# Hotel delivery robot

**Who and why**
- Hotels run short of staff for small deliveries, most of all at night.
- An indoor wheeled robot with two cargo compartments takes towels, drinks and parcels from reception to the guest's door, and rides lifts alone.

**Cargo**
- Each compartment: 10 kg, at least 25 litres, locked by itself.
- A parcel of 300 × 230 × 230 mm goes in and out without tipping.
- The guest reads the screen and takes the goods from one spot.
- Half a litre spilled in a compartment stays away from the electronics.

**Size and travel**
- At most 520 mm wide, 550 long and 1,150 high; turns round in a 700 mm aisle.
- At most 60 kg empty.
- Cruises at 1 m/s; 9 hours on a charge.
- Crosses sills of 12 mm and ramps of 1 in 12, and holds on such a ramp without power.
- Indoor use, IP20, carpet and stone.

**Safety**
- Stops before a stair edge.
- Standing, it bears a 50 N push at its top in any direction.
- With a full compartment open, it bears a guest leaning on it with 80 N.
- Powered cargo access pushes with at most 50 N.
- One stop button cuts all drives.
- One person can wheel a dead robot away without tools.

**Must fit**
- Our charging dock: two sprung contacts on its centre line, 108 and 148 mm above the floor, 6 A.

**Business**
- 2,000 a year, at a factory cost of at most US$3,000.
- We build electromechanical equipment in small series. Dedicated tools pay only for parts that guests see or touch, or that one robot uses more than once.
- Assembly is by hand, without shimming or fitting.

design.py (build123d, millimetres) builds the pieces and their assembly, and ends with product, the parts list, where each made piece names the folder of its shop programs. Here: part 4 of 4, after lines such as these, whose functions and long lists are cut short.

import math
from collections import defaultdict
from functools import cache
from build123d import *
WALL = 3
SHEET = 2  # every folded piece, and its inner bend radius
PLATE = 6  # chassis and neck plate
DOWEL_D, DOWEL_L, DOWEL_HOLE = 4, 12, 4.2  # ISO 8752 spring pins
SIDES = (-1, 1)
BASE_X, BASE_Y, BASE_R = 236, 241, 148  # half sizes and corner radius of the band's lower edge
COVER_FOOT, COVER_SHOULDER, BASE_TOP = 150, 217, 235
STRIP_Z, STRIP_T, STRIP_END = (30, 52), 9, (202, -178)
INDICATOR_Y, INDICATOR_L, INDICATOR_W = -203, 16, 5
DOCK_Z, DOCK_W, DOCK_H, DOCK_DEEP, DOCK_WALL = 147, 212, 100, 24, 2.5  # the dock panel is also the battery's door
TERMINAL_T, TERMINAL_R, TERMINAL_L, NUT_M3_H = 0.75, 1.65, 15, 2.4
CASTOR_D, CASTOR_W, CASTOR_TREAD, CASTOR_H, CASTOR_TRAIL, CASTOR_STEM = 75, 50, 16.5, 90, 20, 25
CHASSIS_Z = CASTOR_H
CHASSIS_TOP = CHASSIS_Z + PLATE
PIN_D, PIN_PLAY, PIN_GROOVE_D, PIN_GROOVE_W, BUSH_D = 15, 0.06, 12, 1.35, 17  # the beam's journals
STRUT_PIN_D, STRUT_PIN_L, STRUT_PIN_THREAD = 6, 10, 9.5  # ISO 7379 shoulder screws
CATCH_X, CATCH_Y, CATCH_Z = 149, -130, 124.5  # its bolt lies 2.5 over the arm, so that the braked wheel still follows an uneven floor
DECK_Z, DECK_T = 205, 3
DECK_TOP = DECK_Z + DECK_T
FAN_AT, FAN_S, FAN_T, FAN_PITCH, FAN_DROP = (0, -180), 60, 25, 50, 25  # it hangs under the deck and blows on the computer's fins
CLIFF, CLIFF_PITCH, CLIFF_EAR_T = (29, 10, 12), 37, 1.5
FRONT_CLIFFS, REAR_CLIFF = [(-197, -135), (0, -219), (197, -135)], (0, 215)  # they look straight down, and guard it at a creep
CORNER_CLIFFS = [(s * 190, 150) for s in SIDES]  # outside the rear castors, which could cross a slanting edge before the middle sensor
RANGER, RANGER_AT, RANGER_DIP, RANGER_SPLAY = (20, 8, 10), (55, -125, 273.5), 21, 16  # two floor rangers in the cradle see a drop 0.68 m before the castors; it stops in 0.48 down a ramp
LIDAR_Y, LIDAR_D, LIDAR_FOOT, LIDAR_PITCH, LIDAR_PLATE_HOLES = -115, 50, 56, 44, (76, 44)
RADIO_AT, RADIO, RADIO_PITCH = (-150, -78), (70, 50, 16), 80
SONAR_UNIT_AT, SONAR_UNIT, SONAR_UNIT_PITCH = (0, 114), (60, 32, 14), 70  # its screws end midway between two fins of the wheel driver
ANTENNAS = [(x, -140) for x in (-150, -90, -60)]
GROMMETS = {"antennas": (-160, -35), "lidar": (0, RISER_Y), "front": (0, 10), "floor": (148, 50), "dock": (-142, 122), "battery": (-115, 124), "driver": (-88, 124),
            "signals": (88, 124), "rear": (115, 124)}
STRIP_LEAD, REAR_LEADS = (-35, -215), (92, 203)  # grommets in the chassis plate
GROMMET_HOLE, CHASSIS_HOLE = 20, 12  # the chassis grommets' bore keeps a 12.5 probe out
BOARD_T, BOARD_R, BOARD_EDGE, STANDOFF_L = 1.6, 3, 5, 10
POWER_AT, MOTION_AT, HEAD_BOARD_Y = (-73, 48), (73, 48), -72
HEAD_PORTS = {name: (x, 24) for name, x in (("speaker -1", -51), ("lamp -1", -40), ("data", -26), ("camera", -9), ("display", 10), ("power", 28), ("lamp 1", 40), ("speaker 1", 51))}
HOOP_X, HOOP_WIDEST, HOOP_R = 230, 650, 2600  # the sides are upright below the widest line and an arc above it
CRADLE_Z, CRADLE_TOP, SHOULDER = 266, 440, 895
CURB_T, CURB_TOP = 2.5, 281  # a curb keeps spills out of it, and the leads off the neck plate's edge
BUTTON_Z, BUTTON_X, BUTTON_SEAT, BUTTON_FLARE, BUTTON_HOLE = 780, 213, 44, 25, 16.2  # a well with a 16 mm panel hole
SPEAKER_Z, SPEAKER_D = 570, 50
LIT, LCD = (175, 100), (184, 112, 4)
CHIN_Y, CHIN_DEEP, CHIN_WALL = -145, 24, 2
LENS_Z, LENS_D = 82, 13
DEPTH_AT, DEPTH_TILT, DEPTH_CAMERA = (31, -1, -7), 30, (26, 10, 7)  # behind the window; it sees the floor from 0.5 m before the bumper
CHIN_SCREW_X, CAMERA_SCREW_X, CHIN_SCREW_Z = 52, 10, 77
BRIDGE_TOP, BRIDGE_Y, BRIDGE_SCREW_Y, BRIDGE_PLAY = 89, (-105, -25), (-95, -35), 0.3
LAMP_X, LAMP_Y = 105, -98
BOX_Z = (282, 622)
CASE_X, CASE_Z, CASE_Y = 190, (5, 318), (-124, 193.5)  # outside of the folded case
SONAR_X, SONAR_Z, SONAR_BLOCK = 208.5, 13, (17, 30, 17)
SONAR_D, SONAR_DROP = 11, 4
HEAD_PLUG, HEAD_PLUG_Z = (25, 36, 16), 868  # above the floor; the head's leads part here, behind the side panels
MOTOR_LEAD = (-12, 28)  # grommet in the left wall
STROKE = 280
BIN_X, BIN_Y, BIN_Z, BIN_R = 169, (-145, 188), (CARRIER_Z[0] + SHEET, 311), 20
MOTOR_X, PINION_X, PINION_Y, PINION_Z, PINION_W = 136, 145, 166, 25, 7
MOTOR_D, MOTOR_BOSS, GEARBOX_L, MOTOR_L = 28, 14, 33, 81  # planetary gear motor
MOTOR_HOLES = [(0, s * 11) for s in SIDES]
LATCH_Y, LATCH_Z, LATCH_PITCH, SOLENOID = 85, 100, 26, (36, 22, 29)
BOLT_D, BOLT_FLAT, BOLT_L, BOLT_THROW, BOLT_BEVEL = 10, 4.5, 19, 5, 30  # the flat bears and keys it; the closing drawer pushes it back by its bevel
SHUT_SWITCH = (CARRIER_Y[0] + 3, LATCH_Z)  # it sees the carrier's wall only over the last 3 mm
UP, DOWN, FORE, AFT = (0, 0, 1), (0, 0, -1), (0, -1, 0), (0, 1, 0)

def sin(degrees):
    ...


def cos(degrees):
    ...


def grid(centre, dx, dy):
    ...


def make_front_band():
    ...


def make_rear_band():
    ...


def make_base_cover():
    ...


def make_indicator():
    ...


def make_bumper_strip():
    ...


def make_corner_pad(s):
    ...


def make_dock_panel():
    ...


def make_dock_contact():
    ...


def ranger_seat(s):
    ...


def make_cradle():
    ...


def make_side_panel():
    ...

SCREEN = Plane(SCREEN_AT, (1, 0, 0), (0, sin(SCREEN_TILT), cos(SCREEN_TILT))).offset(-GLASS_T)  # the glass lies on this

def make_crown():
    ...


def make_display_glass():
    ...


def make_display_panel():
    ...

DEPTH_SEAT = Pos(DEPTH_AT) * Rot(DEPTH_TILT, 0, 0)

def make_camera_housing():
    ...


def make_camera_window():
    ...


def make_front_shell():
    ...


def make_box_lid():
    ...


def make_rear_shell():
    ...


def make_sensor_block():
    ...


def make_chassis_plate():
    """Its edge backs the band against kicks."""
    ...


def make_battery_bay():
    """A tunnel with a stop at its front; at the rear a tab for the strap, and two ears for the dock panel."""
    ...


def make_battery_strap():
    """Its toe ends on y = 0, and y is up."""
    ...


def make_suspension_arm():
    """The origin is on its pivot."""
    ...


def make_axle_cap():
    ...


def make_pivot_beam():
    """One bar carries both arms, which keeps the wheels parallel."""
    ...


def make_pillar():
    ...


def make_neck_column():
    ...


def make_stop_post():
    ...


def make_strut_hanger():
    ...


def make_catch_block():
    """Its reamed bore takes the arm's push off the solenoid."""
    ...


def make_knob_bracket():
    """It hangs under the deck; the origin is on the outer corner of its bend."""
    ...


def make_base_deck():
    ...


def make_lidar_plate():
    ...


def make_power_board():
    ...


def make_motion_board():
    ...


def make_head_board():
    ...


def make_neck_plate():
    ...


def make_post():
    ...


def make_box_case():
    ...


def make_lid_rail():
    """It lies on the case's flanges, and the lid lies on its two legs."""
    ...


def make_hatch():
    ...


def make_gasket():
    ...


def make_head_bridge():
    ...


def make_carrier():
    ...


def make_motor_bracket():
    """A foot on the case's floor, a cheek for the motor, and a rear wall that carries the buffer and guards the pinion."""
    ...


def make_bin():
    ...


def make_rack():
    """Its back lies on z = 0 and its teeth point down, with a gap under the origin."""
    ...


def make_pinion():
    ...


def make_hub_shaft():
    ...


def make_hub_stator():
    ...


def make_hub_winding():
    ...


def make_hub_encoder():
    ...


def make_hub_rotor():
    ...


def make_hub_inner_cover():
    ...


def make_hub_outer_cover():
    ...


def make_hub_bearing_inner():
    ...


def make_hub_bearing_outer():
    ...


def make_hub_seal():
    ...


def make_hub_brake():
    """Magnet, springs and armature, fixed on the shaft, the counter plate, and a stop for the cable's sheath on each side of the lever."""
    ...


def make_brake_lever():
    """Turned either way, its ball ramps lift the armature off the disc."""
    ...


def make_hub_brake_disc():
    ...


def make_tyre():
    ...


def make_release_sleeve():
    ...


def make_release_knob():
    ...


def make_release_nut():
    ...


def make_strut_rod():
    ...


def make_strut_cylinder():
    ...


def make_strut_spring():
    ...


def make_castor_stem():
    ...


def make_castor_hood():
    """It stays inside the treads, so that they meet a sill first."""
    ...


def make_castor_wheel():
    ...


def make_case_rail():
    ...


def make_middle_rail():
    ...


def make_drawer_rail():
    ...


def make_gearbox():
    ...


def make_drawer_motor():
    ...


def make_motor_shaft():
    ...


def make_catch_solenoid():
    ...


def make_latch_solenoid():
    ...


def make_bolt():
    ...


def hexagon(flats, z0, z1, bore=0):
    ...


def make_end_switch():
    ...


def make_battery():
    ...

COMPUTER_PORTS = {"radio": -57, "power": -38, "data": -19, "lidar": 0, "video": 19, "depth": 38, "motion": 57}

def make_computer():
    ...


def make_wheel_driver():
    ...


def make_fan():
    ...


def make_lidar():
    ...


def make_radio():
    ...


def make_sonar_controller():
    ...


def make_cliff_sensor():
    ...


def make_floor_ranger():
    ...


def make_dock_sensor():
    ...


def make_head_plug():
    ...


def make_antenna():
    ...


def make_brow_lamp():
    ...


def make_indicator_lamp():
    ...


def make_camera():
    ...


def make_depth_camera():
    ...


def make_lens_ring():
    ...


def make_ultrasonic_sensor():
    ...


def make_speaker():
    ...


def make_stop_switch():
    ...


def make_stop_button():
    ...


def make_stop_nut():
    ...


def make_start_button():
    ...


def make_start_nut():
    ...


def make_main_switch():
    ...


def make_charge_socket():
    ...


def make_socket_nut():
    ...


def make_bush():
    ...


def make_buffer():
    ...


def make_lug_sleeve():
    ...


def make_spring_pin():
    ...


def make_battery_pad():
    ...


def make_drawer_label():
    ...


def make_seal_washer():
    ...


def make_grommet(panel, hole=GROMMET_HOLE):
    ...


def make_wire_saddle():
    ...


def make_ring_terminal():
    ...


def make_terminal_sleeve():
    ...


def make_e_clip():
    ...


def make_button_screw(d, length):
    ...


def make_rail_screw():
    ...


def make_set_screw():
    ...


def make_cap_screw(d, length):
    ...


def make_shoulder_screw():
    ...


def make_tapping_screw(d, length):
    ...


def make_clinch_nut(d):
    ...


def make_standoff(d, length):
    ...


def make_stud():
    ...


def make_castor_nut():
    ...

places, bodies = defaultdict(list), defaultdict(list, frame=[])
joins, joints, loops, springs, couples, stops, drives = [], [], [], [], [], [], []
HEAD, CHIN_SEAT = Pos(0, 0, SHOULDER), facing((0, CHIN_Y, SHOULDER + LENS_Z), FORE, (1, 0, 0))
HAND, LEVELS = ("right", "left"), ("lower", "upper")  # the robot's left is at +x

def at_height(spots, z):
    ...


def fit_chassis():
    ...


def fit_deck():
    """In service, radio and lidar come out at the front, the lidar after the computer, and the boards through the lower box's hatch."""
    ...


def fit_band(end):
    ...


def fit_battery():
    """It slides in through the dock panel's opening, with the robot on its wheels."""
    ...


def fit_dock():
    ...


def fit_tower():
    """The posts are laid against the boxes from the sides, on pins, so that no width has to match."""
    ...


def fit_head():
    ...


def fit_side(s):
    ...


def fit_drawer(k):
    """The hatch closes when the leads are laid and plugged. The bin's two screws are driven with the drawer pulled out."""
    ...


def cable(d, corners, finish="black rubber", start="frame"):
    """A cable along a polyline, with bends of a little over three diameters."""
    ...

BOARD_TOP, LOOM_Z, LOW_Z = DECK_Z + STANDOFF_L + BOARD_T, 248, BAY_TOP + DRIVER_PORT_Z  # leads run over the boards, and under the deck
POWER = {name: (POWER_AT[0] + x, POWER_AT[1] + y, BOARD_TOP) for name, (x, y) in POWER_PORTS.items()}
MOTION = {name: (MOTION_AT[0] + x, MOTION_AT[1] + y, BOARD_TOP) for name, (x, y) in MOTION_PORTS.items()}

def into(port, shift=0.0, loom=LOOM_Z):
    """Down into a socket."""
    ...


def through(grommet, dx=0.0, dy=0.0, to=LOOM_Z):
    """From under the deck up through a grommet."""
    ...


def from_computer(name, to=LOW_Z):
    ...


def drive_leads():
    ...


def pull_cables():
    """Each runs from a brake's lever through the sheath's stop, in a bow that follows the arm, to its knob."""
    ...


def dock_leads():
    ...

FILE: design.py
def floor_leads():
    """Bumper strips, cliff sensors and fan."""
    strip_y, strip_z, under, (rear_x, rear_y) = BASE_Y - 1.7, sum(STRIP_Z) / 2, CHASSIS_Z - 9, REAR_LEADS
    rising = lambda x, y, z=CHASSIS_TOP + CLIFF_EAR_T: [(x, y, z), (x, y, LOW_Z)]
    past_fan = lambda x: [(x, STRIP_LEAD[1], LOW_Z), (x, -95, LOW_Z)]
    front = {"cliff 0": rising(*FRONT_CLIFFS[0]) + [(-CATCH_X, -100, LOW_Z)], "cliff 1": rising(*FRONT_CLIFFS[1]) + past_fan(56), "cliff 2": rising(*FRONT_CLIFFS[2]),
             "bumper": [(STRIP_LEAD[0], -strip_y, strip_z), *rising(*STRIP_LEAD, strip_z), *past_fan(52)], "fan": [(FAN_AT[0] + FAN_S / 2, FAN_AT[1], LOW_Z - 3), (48, FAN_AT[1], LOW_Z - 3), past_fan(48)[1]]}
    cables = []
    for k, (name, way) in enumerate(front.items()):
        dx, dy = 4.5 * cos(72 * k + 10), 4.5 * sin(72 * k + 10)
        cables.append(cable(2.5, [*way, (GROMMETS["floor"][0] + dx, -80, LOW_Z), *through("floor", dx, dy), *into(MOTION[name])]))
    for name, spot, lane in zip(("cliff 4", "cliff 5"), CORNER_CLIFFS, (("dock", -6.5), ("rear", 5.5))):  # over the other leads
        cables.append(cable(2.5, [*rising(*spot), *through(*lane, to=LOOM_Z + 8), *into(MOTION[name], loom=LOOM_Z + 8)]))
    rear = {"rear bumper": [(-STRIP_LEAD[0], strip_y, strip_z), (-STRIP_LEAD[0], rear_y + 1.5, strip_z), (-STRIP_LEAD[0], rear_y + 1.5, under)],
            "cliff 3": [(REAR_CLIFF[0], REAR_CLIFF[1] - CLIFF[1] / 2, under), (REAR_CLIFF[0], rear_y - 1.5, under)]}
    return cables + [cable(2.5, [*way, *rising(rear_x, way[-1][1], under), *through("rear", 2, s * 4), *into(MOTION[name])]) for s, (name, way) in zip(SIDES, rear.items())]


def deck_leads():
    aerial, radio_z, lidar_z = GROMMETS["antennas"], DECK_Z - 10, DECK_Z + 15
    return [
        cable(4, [*from_computer("power"), *through("front", -5, 2), *into(POWER["computer"])], "red rubber"),
        cable(3, [*from_computer("motion"), *through("front", 5, 2), *into(MOTION["computer"])], "blue rubber"),
        cable(4, [*into(POWER["motion"], loom=LOOM_Z - 8)[::-1], *into(MOTION["power"], loom=LOOM_Z - 8)], "red rubber"),
        cable(2.5, [*into(POWER["safety"])[::-1], (0, -2, LOOM_Z), *into(MOTION["safety"])], "yellow rubber"),
        cable(2, [*at_height([(7, INDICATOR_Y), (48, INDICATOR_Y), (48, -60), (14, -25), (14, 2)], DECK_TOP + 1.2), (14, 2, LOOM_Z), *into(MOTION["lamp"])]),
        cable(3.5, [*from_computer("lidar", lidar_z), (0, LIDAR_Y + LIDAR_FOOT / 2, lidar_z)], "blue rubber"),
        cable(3, [*from_computer("radio", radio_z), (COMPUTER_PORTS["radio"], RADIO_AT[1], radio_z), (RADIO_AT[0] + RADIO[0] / 2, RADIO_AT[1], radio_z)], "blue rubber"),
        *[cable(1.2, [(x, y + 25, BASE_TOP - WALL - 0.8), (x, y + 30, BASE_TOP - WALL - 0.8), (aerial[0] + dx, aerial[1], DECK_TOP + 12), (aerial[0] + dx, aerial[1], radio_z),
                      (aerial[0] + dx, RADIO_AT[1] + RADIO[1] / 2, radio_z)]) for dx, (x, y) in zip((-5, 0, 5), ANTENNAS)]]


def tower_leads():
    gap, under, lid = (CURB_TOP + BOX_Z[0] + CASE_Z[0]) / 2, SHOULDER + BRIDGE_TOP - SHEET, SHOULDER + 69
    head_z, chin_z = under + STANDOFF_L + BOARD_T, SHOULDER + CHIN_SCREW_Z - 7
    board = lambda port: into(port, loom=gap)[::-1]
    computer = lambda name, dx, dy: from_computer(name) + through("front", dx, dy, gap)
    head = lambda name, d: [(HEAD_PORTS[name][0], y, head_z + d / 2) for y in (-14, HEAD_BOARD_Y + HEAD_PORTS[name][1])]
    screen = lambda x: tuple(HEAD.position + SCREEN.from_local_coords((x, 26, -LCD[2] - 3)))

    def trunk(x, lane, z):
        """Over the cradle's curb, out under the lower box and up between the posts."""
        return [(math.copysign(130, x), max(lane, 0), gap), (math.copysign(165, x), lane, gap), (x, lane, gap), (x, lane, z)]

    def parted(d, below, x, lane, above, finish="black rubber"):
        """A lead to the head, in two lengths that meet in the head plug."""
        ends = [(x, lane, HEAD_PLUG_Z + s * HEAD_PLUG[1] / 2) for s in SIDES]
        return [cable(d, [*below, ends[0]], finish), cable(d, [ends[1], (x, lane, lid), (math.copysign(135, x), lane, lid), *above], finish)]

    def to_head(d, start, x, lane, above, finish="blue rubber"):
        return parted(d, start + trunk(x, lane, 0)[:-1], x, lane, above, finish)

    depth = tuple((CHIN_SEAT * DEPTH_SEAT * Pos(0, -4, -DEPTH_CAMERA[2])).position)
    cables = [cable(3.5, [*board(POWER["stop"]), *trunk(198, 19.5, BUTTON_Z - 3.5), (198, 3.8, BUTTON_Z - 3.5)], "yellow rubber"),
              cable(2.5, [*board(MOTION["button"]), *trunk(-198, 21, BUTTON_Z), (-198, 7, BUTTON_Z)]),
              *to_head(3, board(POWER["head"]), 197, 25, head("power", 3), "red rubber"),
              *to_head(3, computer("depth", 3, -4), 197, 31, [(DEPTH_AT[0], -14, chin_z - 3), (DEPTH_AT[0], -113, chin_z - 3), depth]),
              *to_head(3.5, computer("data", -3, -4), -197, 25, head("data", 3.5)),
              *to_head(3.5, computer("video", 0, 5), -197, 31, [(-7, -14, head_z - 6), screen(-7)]),
              cable(3, [screen(HEAD_PORTS["display"][0]), *head("display", 3)]),
              cable(3, [(0, CHIN_Y + CHIN_DEEP, chin_z), (0, -14, chin_z), *head("camera", 3)])]
    for s in SIDES:
        sonar_z, probe = BOX_Z[1] + SONAR_Z - SONAR_DROP - 2, (s * 10, SONAR_UNIT_AT[1] - SONAR_UNIT[1] / 2, DECK_TOP + SONAR_UNIT[2] / 2)
        cables += [cable(2.5, [probe, (s * 10, 80, probe[2]), (s * 10, 80, gap), *trunk(s * SONAR_X, 16, sonar_z), (s * SONAR_X, CASE_Y[0] - 5, sonar_z)]),
                   *parted(2.5, [(s * (HOOP_X - WALL - 5), 15, SPEAKER_Z), (s * 202, 15, SPEAKER_Z)], s * 202, 15, head(f"speaker {s}", 2.5)),
                   cable(2, [(s * LAMP_X, LAMP_Y + 4, under - 1.2), (s * LAMP_X, -14, under - 1.2), *head(f"lamp {s}", 2)])]
    for k, z0 in enumerate(BOX_Z):
        (lane, inlet), floor, motor_z = MOTOR_LEAD, z0 + CASE_Z[0] + 2 * SHEET, z0 + PINION_Z
        inside = [(168, lane, z0 + inlet), *at_height([(168, 30), (168, 118), (38, 118)], floor), (38, PINION_Y, motor_z), (MOTOR_X - MOTOR_L, PINION_Y, motor_z)]
        cables += [cable(3.5, [*board(MOTION[f"motor {k}"]), *trunk(205 + 7 * k, lane + 2 - 4 * k, z0 + inlet), *inside]),
                   cable(2.5, [*board(MOTION[f"latch {k}"]), *trunk(-213, -6 - 4 * k, z0 + LATCH_Z), (-213, LATCH_Y - SOLENOID[0] / 2, z0 + LATCH_Z)]),
                   cable(2.5, [*board(MOTION[f"shut {k}"]), *trunk(-215, -16 - 4 * k, z0 + SHUT_SWITCH[1]), *[(x, SHUT_SWITCH[0], z0 + SHUT_SWITCH[1]) for x in (-215, -CASE_X - 14)]])]
    return cables


def ranger_leads():
    """One lead comes from the computer's CAN socket, over the curb and the neck plate; a short one goes on to the other ranger."""
    gap = (CURB_TOP + BOX_Z[0] + CASE_Z[0]) / 2
    tail = lambda s, x, length: [tuple((ranger_seat(s) * Pos(x, 0, -RANGER[2] - back)).position) for back in (0, length)]
    feed = tail(1, 4, (gap - RANGER_AT[2]) / sin(RANGER_DIP) - RANGER[2])
    return [cable(2.5, [*[(x + 4, y, z) for x, y, z in from_computer("motion")], *through("front", to=gap), *feed[::-1]], "blue rubber"),
            cable(2.5, [*tail(1, -4, 12), *tail(-1, 4, 12)[::-1]], "blue rubber")]


def catches(drawn):
    return {"move": {side + " catch": drawn for side in HAND}, "seconds": 0.1}


def hand_over(name):
    """The latch draws back, the drawer runs out and in again, and the latch drops."""
    out = lambda mm: {name + " drawer": mm, name + " left rail": mm / 2, name + " right rail": mm / 2}
    return [{"move": {name + " latch": BOLT_THROW}, "seconds": 0.15}, {"move": out(STROKE), "seconds": 1.1},
            {"move": out(0), "seconds": 0.9}, {"move": {name + " latch": 0}, "seconds": 0.15}]


def copies(piece, shape):
    return [location * shape for location in places[piece]]


def made(folder, material, finish):
    return {"folder": folder, "material": material, "finish": finish}


def bought(name, material, finish, grams, *threads):
    return {"bought": name, "material": material, "finish": finish, "grams": grams, **({"threads": list(threads)} if threads else {})}


def thread(male, d, pitch, spot, z0, z1):
    return {"male": male, "d": d, "pitch": pitch, "from": [*spot, z0], "to": [*spot, z1]}


if __name__ == "__main__":
    order = [*fit_chassis(), *fit_deck(), *fit_band(-1), *fit_band(1), *fit_tower(), *fit_head(), *fit_side(-1), *fit_side(1),
             *fit_drawer(0), *fit_drawer(1), *fit_battery(), *fit_dock()]

    assembly = Compound(children=[
        *copies("Crown", make_crown()),  # Crown
        *copies("Side panel", make_side_panel()),  # Side panel

        *copies("Cradle", make_cradle()),  # Cradle
        *copies("Camera housing", make_camera_housing()),  # Camera housing
        *copies("Camera window", make_camera_window()),  # Camera window
        *copies("Box lid", make_box_lid()),  # Box lid
        *copies("Front shell", make_front_shell()),  # Front shell
        *copies("Rear shell", make_rear_shell()),  # Rear shell
        *copies("Sensor block", make_sensor_block()),  # Sensor block
        *copies("Base cover", make_base_cover()),  # Base cover
        *copies("Front band", make_front_band()),  # Front band
        *copies("Rear band", make_rear_band()),  # Rear band
        *copies("Indicator", make_indicator()),  # Indicator
        *copies("Dock panel", make_dock_panel()),  # Dock panel
        *copies("Dock contact", make_dock_contact()),  # Dock contact
        *copies("Bin", make_bin()),  # Bin
        *copies("Rack", make_rack()),  # Rack
        *copies("Pinion", make_pinion()),  # Pinion
        *copies("Gasket", make_gasket()),  # Gasket
        *copies("Chassis plate", make_chassis_plate()),  # Chassis plate
        *copies("Battery bay", make_battery_bay()),  # Battery bay
        *copies("Battery strap", make_battery_strap()),  # Battery strap
        *copies("Axle cap", make_axle_cap()),  # Axle cap
        *copies("Base deck", make_base_deck()),  # Base deck
        *copies("Lidar plate", make_lidar_plate()),  # Lidar plate
        *copies("Knob bracket", make_knob_bracket()),  # Knob bracket
        *copies("Neck plate", make_neck_plate()),  # Neck plate
        *copies("Box case", make_box_case()),  # Box case
        *copies("Lid rail", make_lid_rail()),  # Lid rail
        *copies("Hatch", make_hatch()),  # Hatch
        *copies("Carrier", make_carrier()),  # Carrier
        *copies("Motor bracket", make_motor_bracket()),  # Motor bracket
        *copies("Head bridge", make_head_bridge()),  # Head bridge
        *copies("Suspension arm", make_suspension_arm()),  # Suspension arm
        *copies("Pivot beam", make_pivot_beam()),  # Pivot beam
        *copies("Stop post", make_stop_post()),  # Stop post
        *copies("Strut hanger", make_strut_hanger()),  # Strut hanger
        *copies("Catch block", make_catch_block()),  # Catch block
        *copies("Pillar", make_pillar()),  # Pillar
        *copies("Neck column", make_neck_column()),  # Neck column
        *copies("Post", make_post()),  # Post
        *copies("Power board", make_power_board()),  # Power board
        *copies("Motion board", make_motion_board()),  # Motion board
        *copies("Head board", make_head_board()),  # Head board
        *copies("Hub shaft", make_hub_shaft()),  # Hub shaft
        *copies("Hub stator", make_hub_stator()),  # Hub stator
        *copies("Hub winding", make_hub_winding()),  # Hub winding
        *copies("Hub encoder", make_hub_encoder()),  # Hub encoder
        *copies("Hub rotor", make_hub_rotor()),  # Hub rotor
        *copies("Hub inner cover", make_hub_inner_cover()),  # Hub inner cover
        *copies("Hub outer cover", make_hub_outer_cover()),  # Hub outer cover
        *copies("Hub bearing inner", make_hub_bearing_inner()),  # Hub bearing inner
        *copies("Hub bearing outer", make_hub_bearing_outer()),  # Hub bearing outer
        *copies("Hub seal", make_hub_seal()),  # Hub seal
        *copies("Hub brake", make_hub_brake()),  # Hub brake
        *copies("Hub brake disc", make_hub_brake_disc()),  # Hub brake disc
        *copies("Brake lever", make_brake_lever()),  # Brake lever
        *copies("Tyre", make_tyre()),  # Tyre
        *copies("Release sleeve", make_release_sleeve()),  # Release sleeve
        *copies("Release knob", make_release_knob()),  # Release knob
        *copies("Release nut", make_release_nut()),  # Release nut
        *copies("Strut cylinder", make_strut_cylinder()),  # Strut cylinder
        *copies("Strut rod", make_strut_rod()),  # Strut rod
        *copies("Strut spring", make_strut_spring()),  # Strut spring
        *copies("Catch solenoid", make_catch_solenoid()),  # Catch solenoid
        *copies("Catch bolt", make_bolt()),  # Catch bolt
        *copies("Castor stem", make_castor_stem()),  # Castor stem
        *copies("Castor hood", make_castor_hood()),  # Castor hood
        *copies("Castor wheel", make_castor_wheel()),  # Castor wheel
        *copies("Case rail", make_case_rail()),  # Case rail
        *copies("Middle rail", make_middle_rail()),  # Middle rail
        *copies("Drawer rail", make_drawer_rail()),  # Drawer rail
        *copies("Gearbox", make_gearbox()),  # Gearbox
        *copies("Drawer motor", make_drawer_motor()),  # Drawer motor
        *copies("Motor shaft", make_motor_shaft()),  # Motor shaft
        *copies("Latch solenoid", make_latch_solenoid()),  # Latch solenoid
        *copies("Latch bolt", make_bolt()),  # Latch bolt
        *copies("End switch", make_end_switch()),  # End switch
        *copies("Battery", make_battery()),  # Battery
        *copies("Computer", make_computer()),  # Computer
        *copies("Wheel driver", make_wheel_driver()),  # Wheel driver
        *copies("Fan", make_fan()),  # Fan
        *copies("Lidar", make_lidar()),  # Lidar
        *copies("Radio", make_radio()),  # Radio
        *copies("Antenna", make_antenna()),  # Antenna
        *copies("Display glass", make_display_glass()),  # Display glass
        *copies("Display panel", make_display_panel()),  # Display panel
        *copies("Camera", make_camera()),  # Camera
        *copies("Lens ring", make_lens_ring()),  # Lens ring
        *copies("Depth camera", make_depth_camera()),  # Depth camera
        *copies("Ultrasonic sensor", make_ultrasonic_sensor()),  # Ultrasonic sensor
        *copies("Sonar controller", make_sonar_controller()),  # Sonar controller
        *copies("Cliff sensor", make_cliff_sensor()),  # Cliff sensor
        *copies("Floor ranger", make_floor_ranger()),  # Floor ranger
        *copies("Dock sensor", make_dock_sensor()),  # Dock sensor
        *copies("Bumper strip", make_bumper_strip()),  # Bumper strip
        *copies("Right corner pad", make_corner_pad(-1)),  # Right corner pad
        *copies("Left corner pad", make_corner_pad(1)),  # Left corner pad
        *copies("Brow lamp", make_brow_lamp()),  # Brow lamp
        *copies("Indicator lamp", make_indicator_lamp()),  # Indicator lamp
        *copies("Speaker", make_speaker()),  # Speaker
        *copies("Stop switch", make_stop_switch()),  # Stop switch
        *copies("Stop button", make_stop_button()),  # Stop button
        *copies("Stop nut", make_stop_nut()),  # Stop nut
        *copies("Start button", make_start_button()),  # Start button
        *copies("Start nut", make_start_nut()),  # Start nut
        *copies("Main switch", make_main_switch()),  # Main switch
        *copies("Charge socket", make_charge_socket()),  # Charge socket
        *copies("Socket nut", make_socket_nut()),  # Socket nut
        *copies("Bush", make_bush()),  # Bush
        *copies("Buffer", make_buffer()),  # Buffer
        *copies("Lug sleeve", make_lug_sleeve()),  # Lug sleeve
        *copies("Spring pin", make_spring_pin()),  # Spring pin
        *copies("Battery pad", make_battery_pad()),  # Battery pad
        *copies("Drawer label", make_drawer_label()),  # Drawer label
        *copies("Seal washer", make_seal_washer()),  # Seal washer
        *copies("Grommet", make_grommet(DECK_T)),  # Grommet
        *copies("Chassis grommet", make_grommet(PLATE, CHASSIS_HOLE)),  # Chassis grommet
        *copies("Case grommet", make_grommet(SHEET)),  # Case grommet
        *copies("Head plug", make_head_plug()),  # Head plug
        *copies("Wire saddle", make_wire_saddle()),  # Wire saddle
        *copies("Ring terminal", make_ring_terminal()),  # Ring terminal
        *copies("Terminal sleeve", make_terminal_sleeve()),  # Terminal sleeve
        *copies("E-clip", make_e_clip()),  # E-clip
        *copies("Castor nut", make_castor_nut()),  # Castor nut
        *copies("Nut M8", hexagon(13, 0, 4, 8)),  # Nut M8
        *copies("Nut M3", hexagon(5.5, 0, NUT_M3_H, 3)),  # Nut M3
        *copies("Stud", make_stud()),  # Stud
        *copies("Standoff", make_standoff(3, STANDOFF_L)),  # Standoff
        *copies("Fan standoff", make_standoff(4, FAN_DROP)),  # Fan standoff
        *copies("Screw M3x6", make_button_screw(3, 6)),  # Screw M3x6
        *copies("Screw M3x8", make_button_screw(3, 8)),  # Screw M3x8
        *copies("Screw M3x16", make_button_screw(3, 16)),  # Screw M3x16
        *copies("Screw M4x6", make_button_screw(4, 6)),  # Screw M4x6
        *copies("Screw M4x8", make_button_screw(4, 8)),  # Screw M4x8
        *copies("Screw M4x16", make_button_screw(4, 16)),  # Screw M4x16
        *copies("Screw M4x30", make_button_screw(4, 30)),  # Screw M4x30
        *copies("Screw M5x8", make_button_screw(5, 8)),  # Screw M5x8
        *copies("Screw M5x10", make_button_screw(5, 10)),  # Screw M5x10
        *copies("Screw M5x12", make_button_screw(5, 12)),  # Screw M5x12
        *copies("Screw M5x16", make_button_screw(5, 16)),  # Screw M5x16
        *copies("Screw M6x16", make_button_screw(6, 16)),  # Screw M6x16
        *copies("Cap screw M5x25", make_cap_screw(5, 25)),  # Cap screw M5x25
        *copies("Cap screw M6x20", make_cap_screw(6, 20)),  # Cap screw M6x20
        *copies("Rail screw", make_rail_screw()),  # Rail screw
        *copies("Shoulder screw", make_shoulder_screw()),  # Shoulder screw
        *copies("Set screw", make_set_screw()),  # Set screw
        *copies("Tapping screw 2.9x9.5", make_tapping_screw(2.9, 9.5)),  # Tapping screw 2.9x9.5
        *copies("Tapping screw 4.2x9.5", make_tapping_screw(4.2, 9.5)),  # Tapping screw 4.2x9.5
        *copies("Tapping screw 4.2x13", make_tapping_screw(4.2, 13)),  # Tapping screw 4.2x13
        *copies("Tapping screw 4.2x32", make_tapping_screw(4.2, 32)),  # Tapping screw 4.2x32
        *copies("Clinch nut M3", make_clinch_nut(3)),  # Clinch nut M3
        *copies("Clinch nut M4", make_clinch_nut(4)),  # Clinch nut M4
    ])

    SILVER, GREY, DARK = "#c9c7c6 paint", "#8c8d90 paint", "black paint"
    HUB = "hub servo motor 6.5 inch, 24 V 150 W, 5 N m, with Hall sensors, 4096-count encoder and spring-applied brake of 6 N m with hand release lever and its switch"
    PULL_CABLE = "twist-lock push-pull control cable, sheath 5, stroke 12, knob 20, bush M10 x 1"
    STRUT = "coil-over hydraulic damper, ball eyes 6, 96 open, stroke 22, 3 N s/mm closing and 13 opening, relief at 400 N; spring 1.2 N/mm, free length 66"
    CATCH = "solenoid bolt 24 V 5 W, continuous duty, bevelled bolt 10, stroke 5, spring return"
    CASTOR = "twin-wheel swivel castor, 75 mm polyurethane treads, trail 20, stem M10 x 25, 60 kg"
    SLIDE = "ball-bearing drawer slide 35 x 300, full extension, 25 kg"
    GEAR_MOTOR = "planetary gear motor 28 mm, 24 V 80 rpm, 0.6 N m, shaft 6 mm, with Hall encoder"
    LATCH = "solenoid slam lock 24 V 5 W, bevelled bolt 10, stroke 5, spring return, with key override and a switch that reports the bolt thrown"
    DISPLAY = "8 inch touch display module with cover glass, HDMI and USB, 12 V 5 W"
    CAMERA = "colour camera module, USB, 5 V 1 W"
    STOP = "short-body emergency stop switch 16 mm, 29 mm head, twist release, 2 NC, 30 V 1 A"
    START = "short-body metal push button 16 mm, momentary, 24 V 2 A"
    SOCKET = "DC barrel socket, panel 5.5 x 2.5, M12, 30 V 5 A"
    TERMINAL = "crimp ring terminal M3, red, 0.5-1.5 mm2"

    product = {
        "name": "Hotel delivery robot",
        "yearly": 2000,
        "pieces": {
            "Crown": made("crown", "PC-ABS", SILVER),
            "Side panel": made("side_panel", "PC-ABS", SILVER),
            "Cradle": made("cradle", "ABS", GREY),
            "Camera housing": made("camera_housing", "PC-ABS", SILVER),
            "Camera window": made("camera_window", "acrylic", "#0c0c10 plastic"),  # infrared-clear black
            "Box lid": made("box_lid", "PC-ABS", "#b4b0b0 paint"),
            "Front shell": made("front_shell", "ABS", GREY),
            "Rear shell": made("rear_shell", "ABS", GREY),
            "Sensor block": made("sensor_block", "ABS", "#98989b plastic"),
            "Base cover": made("base_cover", "ABS", GREY),
            "Front band": made("front_band", "ABS", GREY),
            "Rear band": made("rear_band", "ABS", GREY),
            "Indicator": made("indicator", "PC", "white plastic"),
            "Dock panel": made("dock_panel", "PC-ABS V0", "#303033 plastic"),
            "Dock contact": made("dock_contact", "brass C260", "nickel"),
            "Bin": made("bin", "ABS", "#d8d8d4 plastic"),
            "Rack": made("rack", "acetal (POM)", "white plastic"),
            "Pinion": made("pinion", "brass C360", "brass"),
            "Gasket": made("gasket", "foam", "black foam"),  # a soft stop against rattling, squeezed from 6.4 to 4.5; it seals nothing
            "Chassis plate": made("chassis_plate", "mild steel S235", "zinc steel"),
            "Battery bay": made("battery_bay", "steel DC01", "zinc steel"),
            "Battery strap": made("battery_strap", "steel DC01", "zinc steel"),
            "Axle cap": made("axle_cap", "mild steel S235", "zinc steel"),
            "Base deck": made("base_deck", "structural steel S355", "zinc steel"),
            "Lidar plate": made("lidar_plate", "aluminium 5052-H32", "aluminium"),
            "Knob bracket": made("knob_bracket", "steel DC01", "zinc steel"),
            "Neck plate": made("neck_plate", "mild steel S235", "zinc steel"),
            "Box case": made("box_case", "aluminium 5052-H32", DARK),
            "Lid rail": made("lid_rail", "steel DC01", "zinc steel"),
            "Hatch": made("hatch", "aluminium 5052-H32", "aluminium"),
            "Carrier": made("carrier", "aluminium 5052-H32", "aluminium"),
            "Motor bracket": made("motor_bracket", "steel DC01", "zinc steel"),
            "Head bridge": made("head_bridge", "aluminium 5052-H32", DARK),
            "Suspension arm": made("suspension_arm", "aluminium 6061-T6", "aluminium"),
            "Pivot beam": made("pivot_beam", "free-cutting steel 11SMnPb30", "zinc steel"),
            "Stop post": made("stop_post", "aluminium 6061-T6", "aluminium"),
            "Strut hanger": made("strut_hanger", "aluminium 6061-T6", "aluminium"),
            "Catch block": made("catch_block", "aluminium 6061-T6", "aluminium"),
            "Pillar": made("pillar", "aluminium 6061-T6", "aluminium"),
            "Neck column": made("neck_column", "aluminium 6061-T6", "aluminium"),
            "Post": made("post", "aluminium 6063-T6", "aluminium"),
            "Power board": made("power_board", "FR4", "green"),
            "Motion board": made("motion_board", "FR4", "green"),
            "Head board": made("head_board", "FR4", "green"),
            "Hub shaft": bought(HUB, "steel", "steel", 120),
            "Hub stator": bought(HUB, "electrical steel", "steel", 950),
            "Hub winding": bought(HUB, "copper wire", "copper", 430),
            "Hub encoder": bought(HUB, "FR4", "green plastic", 15),
            "Hub rotor": bought(HUB, "steel", "steel", 660),
            "Hub inner cover": bought(HUB, "aluminium", "aluminium", 150),
            "Hub outer cover": bought(HUB, "aluminium", "aluminium", 155),
            "Hub bearing inner": bought(HUB, "bearing steel", "steel", 8),
            "Hub bearing outer": bought(HUB, "bearing steel", "steel", 22),
            "Hub seal": bought(HUB, "rubber NBR", "black rubber", 3),
            "Hub brake": bought(HUB, "steel", "steel", 600),
            "Hub brake disc": bought(HUB, "friction lining", "dark grey plastic", 30),
            "Brake lever": bought(HUB, "steel", "zinc steel", 23),
            "Tyre": bought(HUB, "polyurethane", "black rubber", 380),
            "Release sleeve": bought(PULL_CABLE, "zinc steel", "zinc steel", 14, thread(True, 10, 1, (0, 0), -10, 0)),
            "Release knob": bought(PULL_CABLE, "pa6", "#303033 plastic", 15),
            "Release nut": bought(PULL_CABLE, "zinc steel", "zinc steel", 3, thread(False, 10, 1, (0, 0), -SHEET - 4, -SHEET)),
            "Strut cylinder": bought(STRUT, "steel", "blackened steel", 40),
            "Strut rod": bought(STRUT, "steel", "chrome", 24),
            "Strut spring": bought(STRUT, "spring steel", "zinc steel", 7),
            "Catch solenoid": bought(CATCH, "steel", DARK, 105, *[thread(False, 3, 0.5, (s * LATCH_PITCH / 2, 0), 0, -6) for s in SIDES]),
            "Catch bolt": bought(CATCH, "steel", "steel", 24),
            "Castor stem": bought(CASTOR, "zinc steel", "zinc steel", 31, thread(True, 10, 1.5, (0, 0), 0, CASTOR_STEM)),
            "Castor hood": bought(CASTOR, "pa6", "black plastic", 50),
            "Castor wheel": bought(CASTOR, "pa6", "dark grey plastic", 120),
            "Case rail": bought(SLIDE, "zinc steel", "zinc steel", 111),
            "Middle rail": bought(SLIDE, "zinc steel", "zinc steel", 105),
            "Drawer rail": bought(SLIDE, "zinc steel", "zinc steel", 84),
            "Gearbox": bought(GEAR_MOTOR, "steel", "steel", 90, *[thread(False, 3, 0.5, spot, 0, -5) for spot in MOTOR_HOLES]),
            "Drawer motor": bought(GEAR_MOTOR, "steel", "zinc steel", 90),
            "Motor shaft": bought(GEAR_MOTOR, "steel", "steel", 6),
            "Latch solenoid": bought(LATCH, "steel", DARK, 120, *[thread(False, 3, 0.5, (s * LATCH_PITCH / 2, 0), 0, -6) for s in SIDES]),
            "Latch bolt": bought(LATCH, "steel", "steel", 24),
            "End switch": bought("inductive proximity sensor M8 x 1, short body, range 3 mm on all metals, NPN, 24 V", "brass", "nickel", 12, thread(True, 8, 1, (0, 0), 0, 13)),
            "Battery": bought("lithium-ion battery pack 7S6P 25.2 V 30 Ah, with protection board (BMS), thermistor and 30 A fuse", "cells in an aluminium case", "#2458a8 plastic", 4500),
            "Computer": bought("fanless industrial computer 24 V 25 W, wide input range, with CAN and a supply for the lidar", "aluminium", "dark grey paint", 1000),
            "Wheel driver": bought("two-channel hub servo driver 24 V, 2 x 15 A, CAN, with two brake outputs of 1 A that drop to half voltage to hold, and two inhibit inputs", "aluminium", "black paint", 430),
            "Fan": bought("axial fan 60 x 60 x 25, 24 V 2 W, 38 m3/h", "pbt", "black plastic", 64),
            "Lidar": bought("2D lidar 25 m, 270 degrees, Ethernet, 12 V 3 W", "pc", "black plastic", 160, *[thread(False, 3, 0.5, spot, 0, 7) for spot in grid((0, 0), LIDAR_PITCH, LIDAR_PITCH)]),
            "Radio": bought("radio module Wi-Fi, 4G and 900 MHz, USB, 5 V 3 W", "aluminium", "aluminium", 80),
            "Antenna": bought("self-adhesive flat antenna 50 x 14", "FR4", "black plastic", 2),
            "Display glass": bought(DISPLAY, "glass", "#08080a plastic", 140),
            "Display panel": bought(DISPLAY, "glass", "#232c78 plastic", 160),
            "Camera": bought(CAMERA, "aluminium", "black plastic", 15, *[thread(False, 3, 0.5, (s * CAMERA_SCREW_X, CHIN_SCREW_Z - LENS_Z), -CHIN_DEEP, 6 - CHIN_DEEP) for s in SIDES]),
            "Lens ring": bought(CAMERA, "aluminium", "aluminium", 2),
            "Depth camera": bought("time-of-flight depth camera module 26 x 10 x 7, 72 x 55 degrees, USB, 5 V 1.5 W", "aluminium", "black plastic", 4),
            "Ultrasonic sensor": bought("ultrasonic probe 40 kHz, 11 mm, with screened lead", "aluminium", "#7c7c7e plastic", 3),
            "Sonar controller": bought("four-channel ultrasonic ranging controller, with transmitters and echo amplifiers for bare probes, UART, 5 V 0.2 W", "abs", "black plastic", 25),
            "Cliff sensor": bought("infrared distance sensor with switching output, set to 130 mm, 5 V 0.15 W", "abs", "black plastic", 4),
            "Floor ranger": bought("time-of-flight distance sensor 20 x 8 x 10, beam 2 degrees, 8 m, 100 Hz, CAN in and out, 5 V 0.3 W", "abs", "black plastic", 3),
            "Dock sensor": bought("infrared docking receiver with range finder, UART, 5 V 0.2 W", "pc", "black plastic", 8),
            "Bumper strip": bought("self-adhesive safety contact edge 22 x 9, cut to length, 24 V", "rubber EPDM", "#8a8886 plastic", 70),
            "Right corner pad": bought("self-adhesive oblong rubbing pad 57 x 14 x 1, right", "rubber EPDM", "#7e7f84 plastic", 2),
            "Left corner pad": bought("self-adhesive oblong rubbing pad 57 x 14 x 1, left", "rubber EPDM", "#7e7f84 plastic", 2),
            "Brow lamp": bought("self-adhesive red LED strip 50 x 8, 12 V 0.3 W", "FR4", "red plastic", 2),
            "Indicator lamp": bought("self-adhesive white LED module 14 x 8, 5 V 0.1 W", "FR4", "white plastic", 1),
            "Speaker": bought("slim loudspeaker 50 x 10, 8 ohm, 2 W", "zinc steel", "black plastic", 24),
            "Stop switch": bought(STOP, "pa6", "yellow plastic", 7, thread(True, 16, 1, (0, 0), -9.5, -0.5)),
            "Stop button": bought(STOP, "pa6", "red plastic", 6),
            "Stop nut": bought(STOP, "pa6", "grey plastic", 1.5, thread(False, 16, 1, (0, 0), -6, -2)),
            "Start button": bought(START, "stainless steel", "stainless steel", 12, thread(True, 16, 1, (0, 0), -12, 0)),
            "Start nut": bought(START, "brass", "nickel", 3, thread(False, 16, 1, (0, 0), -WALL - 3, -WALL)),
            "Main switch": bought("round rocker switch, hole 20, on-off, 10 A", "pa6", "black plastic", 6),
            "Charge socket": bought(SOCKET, "pa6", "black plastic", 3, thread(True, 12, 1, (0, 0), -14, 0)),
            "Socket nut": bought(SOCKET, "brass", "nickel", 2, thread(False, 12, 1, (0, 0), -DOCK_WALL - 4.3, -DOCK_WALL)),
            "Bush": bought("flanged plain bush 15 x 17 x 12, flange 23, plastic", "filled pa6 with solid lubricant", "dark grey plastic", 1.2),
            "Buffer": bought("rubber buffer 15 x 8, one stud M4 x 6", "rubber", "black rubber", 5, thread(True, 4, 0.7, (0, 0), 0, -6)),
            "Lug sleeve": bought("flanged compression limiter for M5, 8 x 3.1, flange 15 x 1", "zinc steel", "zinc steel", 1.8),
            "Battery pad": bought("self-adhesive EPDM foam pad 50 x 40 x 10", "foam", "black foam", 3),
            "Drawer label": bought("self-adhesive printed label 120 x 20, do not hang or climb on the drawer", "pvc", "yellow plastic", 0.7),
            "Seal washer": bought("EPDM sealing washer for M4, 8 x 1", "rubber EPDM", "black rubber", 0.03),
            "Grommet": {**bought("snap-in nylon grommet for a 20 mm hole, 3 mm panel", "pa6", "black plastic", 1), "flexible": True},
            "Chassis grommet": {**bought("snap-in nylon grommet for a 12 mm hole, 6 mm panel", "pa6", "black plastic", 1), "flexible": True},
            "Case grommet": {**bought("snap-in nylon grommet for a 20 mm hole, 2 mm panel", "pa6", "black plastic", 1), "flexible": True},
            "Head plug": bought("three keyed, latching in-line connectors in a self-adhesive holder", "pa6", "black plastic", 14),
            "Wire saddle": bought("self-adhesive nylon wire saddle 24 x 26", "pa6", "black plastic", 2.5),
            "Ring terminal": bought(TERMINAL, "copper, tinned", "tin", 0.42),
            "Terminal sleeve": bought(TERMINAL, "pvc", "red plastic", 0.08),
            "Rail screw": bought("extra-low head socket screw M4 x 6, head 8 x 1.5", "steel", "zinc steel", 1, thread(True, 4, 0.7, (0, 0), 0, -6)),
            "Shoulder screw": bought("shoulder screw 6 x 10, M5, ISO 7379, 12.9", "alloy steel 12.9", "blackened steel", 5.9, thread(True, 5, 0.8, (0, 0), -2.4, -STRUT_PIN_THREAD)),
            # Every machine screw carries a locking patch
            "Set screw": {"bought": "ISO4026 M3x5"},
            "Spring pin": {"bought": f"ISO8752 {DOWEL_D}x{DOWEL_L}"},
            "E-clip": {"bought": f"DIN6799 {PIN_GROOVE_D}"},
            "Castor nut": {"bought": "ISO7040 M10"},
            "Nut M8": {"bought": "ISO4035 M8x1"},
            "Nut M3": {"bought": "ISO4032 M3"},
            "Stud": {"bought": "STUD M3x12"},
            "Standoff": {"bought": f"STANDOFF M3x{STANDOFF_L}"},
            "Fan standoff": {"bought": f"STANDOFF M4x{FAN_DROP}"},
            **{name: {"bought": f"{standard} {name.split()[-1]}"} for name in places
               for kind, standard in (("Screw", "ISO7380"), ("Cap screw", "ISO4762"), ("Tapping screw", "TAPPING"), ("Clinch nut", "CLINCH")) if name.startswith(kind)},
        },
        "bodies": bodies,
        "joins": joins,
        "joints": joints,
        "loops": loops,
        "springs": springs,
        "couples": couples,
        "stops": stops,
        "drives": drives,
        "rolls": {"along": list(FORE), "wheels": [["right wheel", "Tyre-1"], ["left wheel", "Tyre-2"], *[[name, *bodies[name]] for name in bodies if name.endswith("castor wheel")]]},
        "tools": [{"on": f"Bin-{k + 1}", "at": [0, sum(BIN_Y) / 2, z0 + 100], "payload_kg": 10} for k, z0 in enumerate(BOX_Z)],
        "carries": [{"on": [f"Bin-{k + 1}"], "newtons": 100} for k in range(2)],
        # Rails: battery 25.2 V with its 30 A fuse, behind the dock panel; shunt on the power board. The fuses of logic and drawers reset themselves.
        #   It is charged at 29.4 V through diodes from the dock (6 A) or the socket (3.5 A).
        #   Drive rail 25.2 V, 25 A peak, behind relays K1 and K2 in series, precharged across K2: wheel driver (2 x 2.5 mm2) and, fused, the drawer bridges and latches.
        #   A suppressor diode holds it under 42 V when a drawer is moved by hand with the relays open.
        #   Logic rail 25.2 V, 4 A, behind the main switch: computer (which feeds lidar, radio, depth camera and floor rangers), relay coils, converters, and, behind 0.3 A, fan and end switches.
        #   12 V, 1 A: head board (display, brow lamps; its own 5 V for camera and sound). 5 V and 3.3 V, on the motion board: its logic, encoders, sensors, indicator.
        # Hub motors, with Hall sensors and encoders: wheel driver, one lead each through the shaft; CAN from the motion board.
        # Brakes and catches: each of the wheel driver's two brake outputs draws one of each with 0.66 A, then holds them at half voltage (8.2 W in all);
        #   without the drive rail their springs apply them. The switch on each brake's lever, in the brake's lead, keeps the driver off while a knob is out.
        # Floor rangers: on the CAN bus, where the motion board hears them. When either loses the floor it brakes to a creep of 0.15 m/s.
        # Run time: 44 W of electronics, 8 W for brakes and catches and 20 W of traction, from 90% of 756 Wh, give 9.4 hours of driving.
        # Drawer motors and encoders, latches and their switches, end switches, cliff sensors, dock sensor, sonar controller (which works the four ultrasonic probes),
        #   bumper strips, start button, fan, indicator: one socket each on the motion board.
        # Stop button: one contact in each relay's coil, so either cuts every drive and leaves the computer on. The motion board reads both contacts,
        #   and tries each relay alone against the rail's voltage before it drives.
        # Camera, touch screen, speakers, brow lamps: head board, on one USB lead. The display has an HDMI lead and the depth camera a USB lead of its own from the computer.
        "cables": drive_leads() + dock_leads() + floor_leads() + deck_leads() + tower_leads() + ranger_leads() + pull_cables(),
        "order": order,
        "show": [catches(BOLT_THROW), {"move": {"roll": 400}, "seconds": 1.3}, catches(0),
                 *[step for name in LEVELS[::-1] for step in hand_over(name)],
                 catches(BOLT_THROW), {"move": {"roll": 600}, "seconds": 0.7}],
        "spec": {"grams": 50000,
                 "size": [472, 499, 1030], "volts": 25.2, "run_hours": 9, "ip": 20},
    }
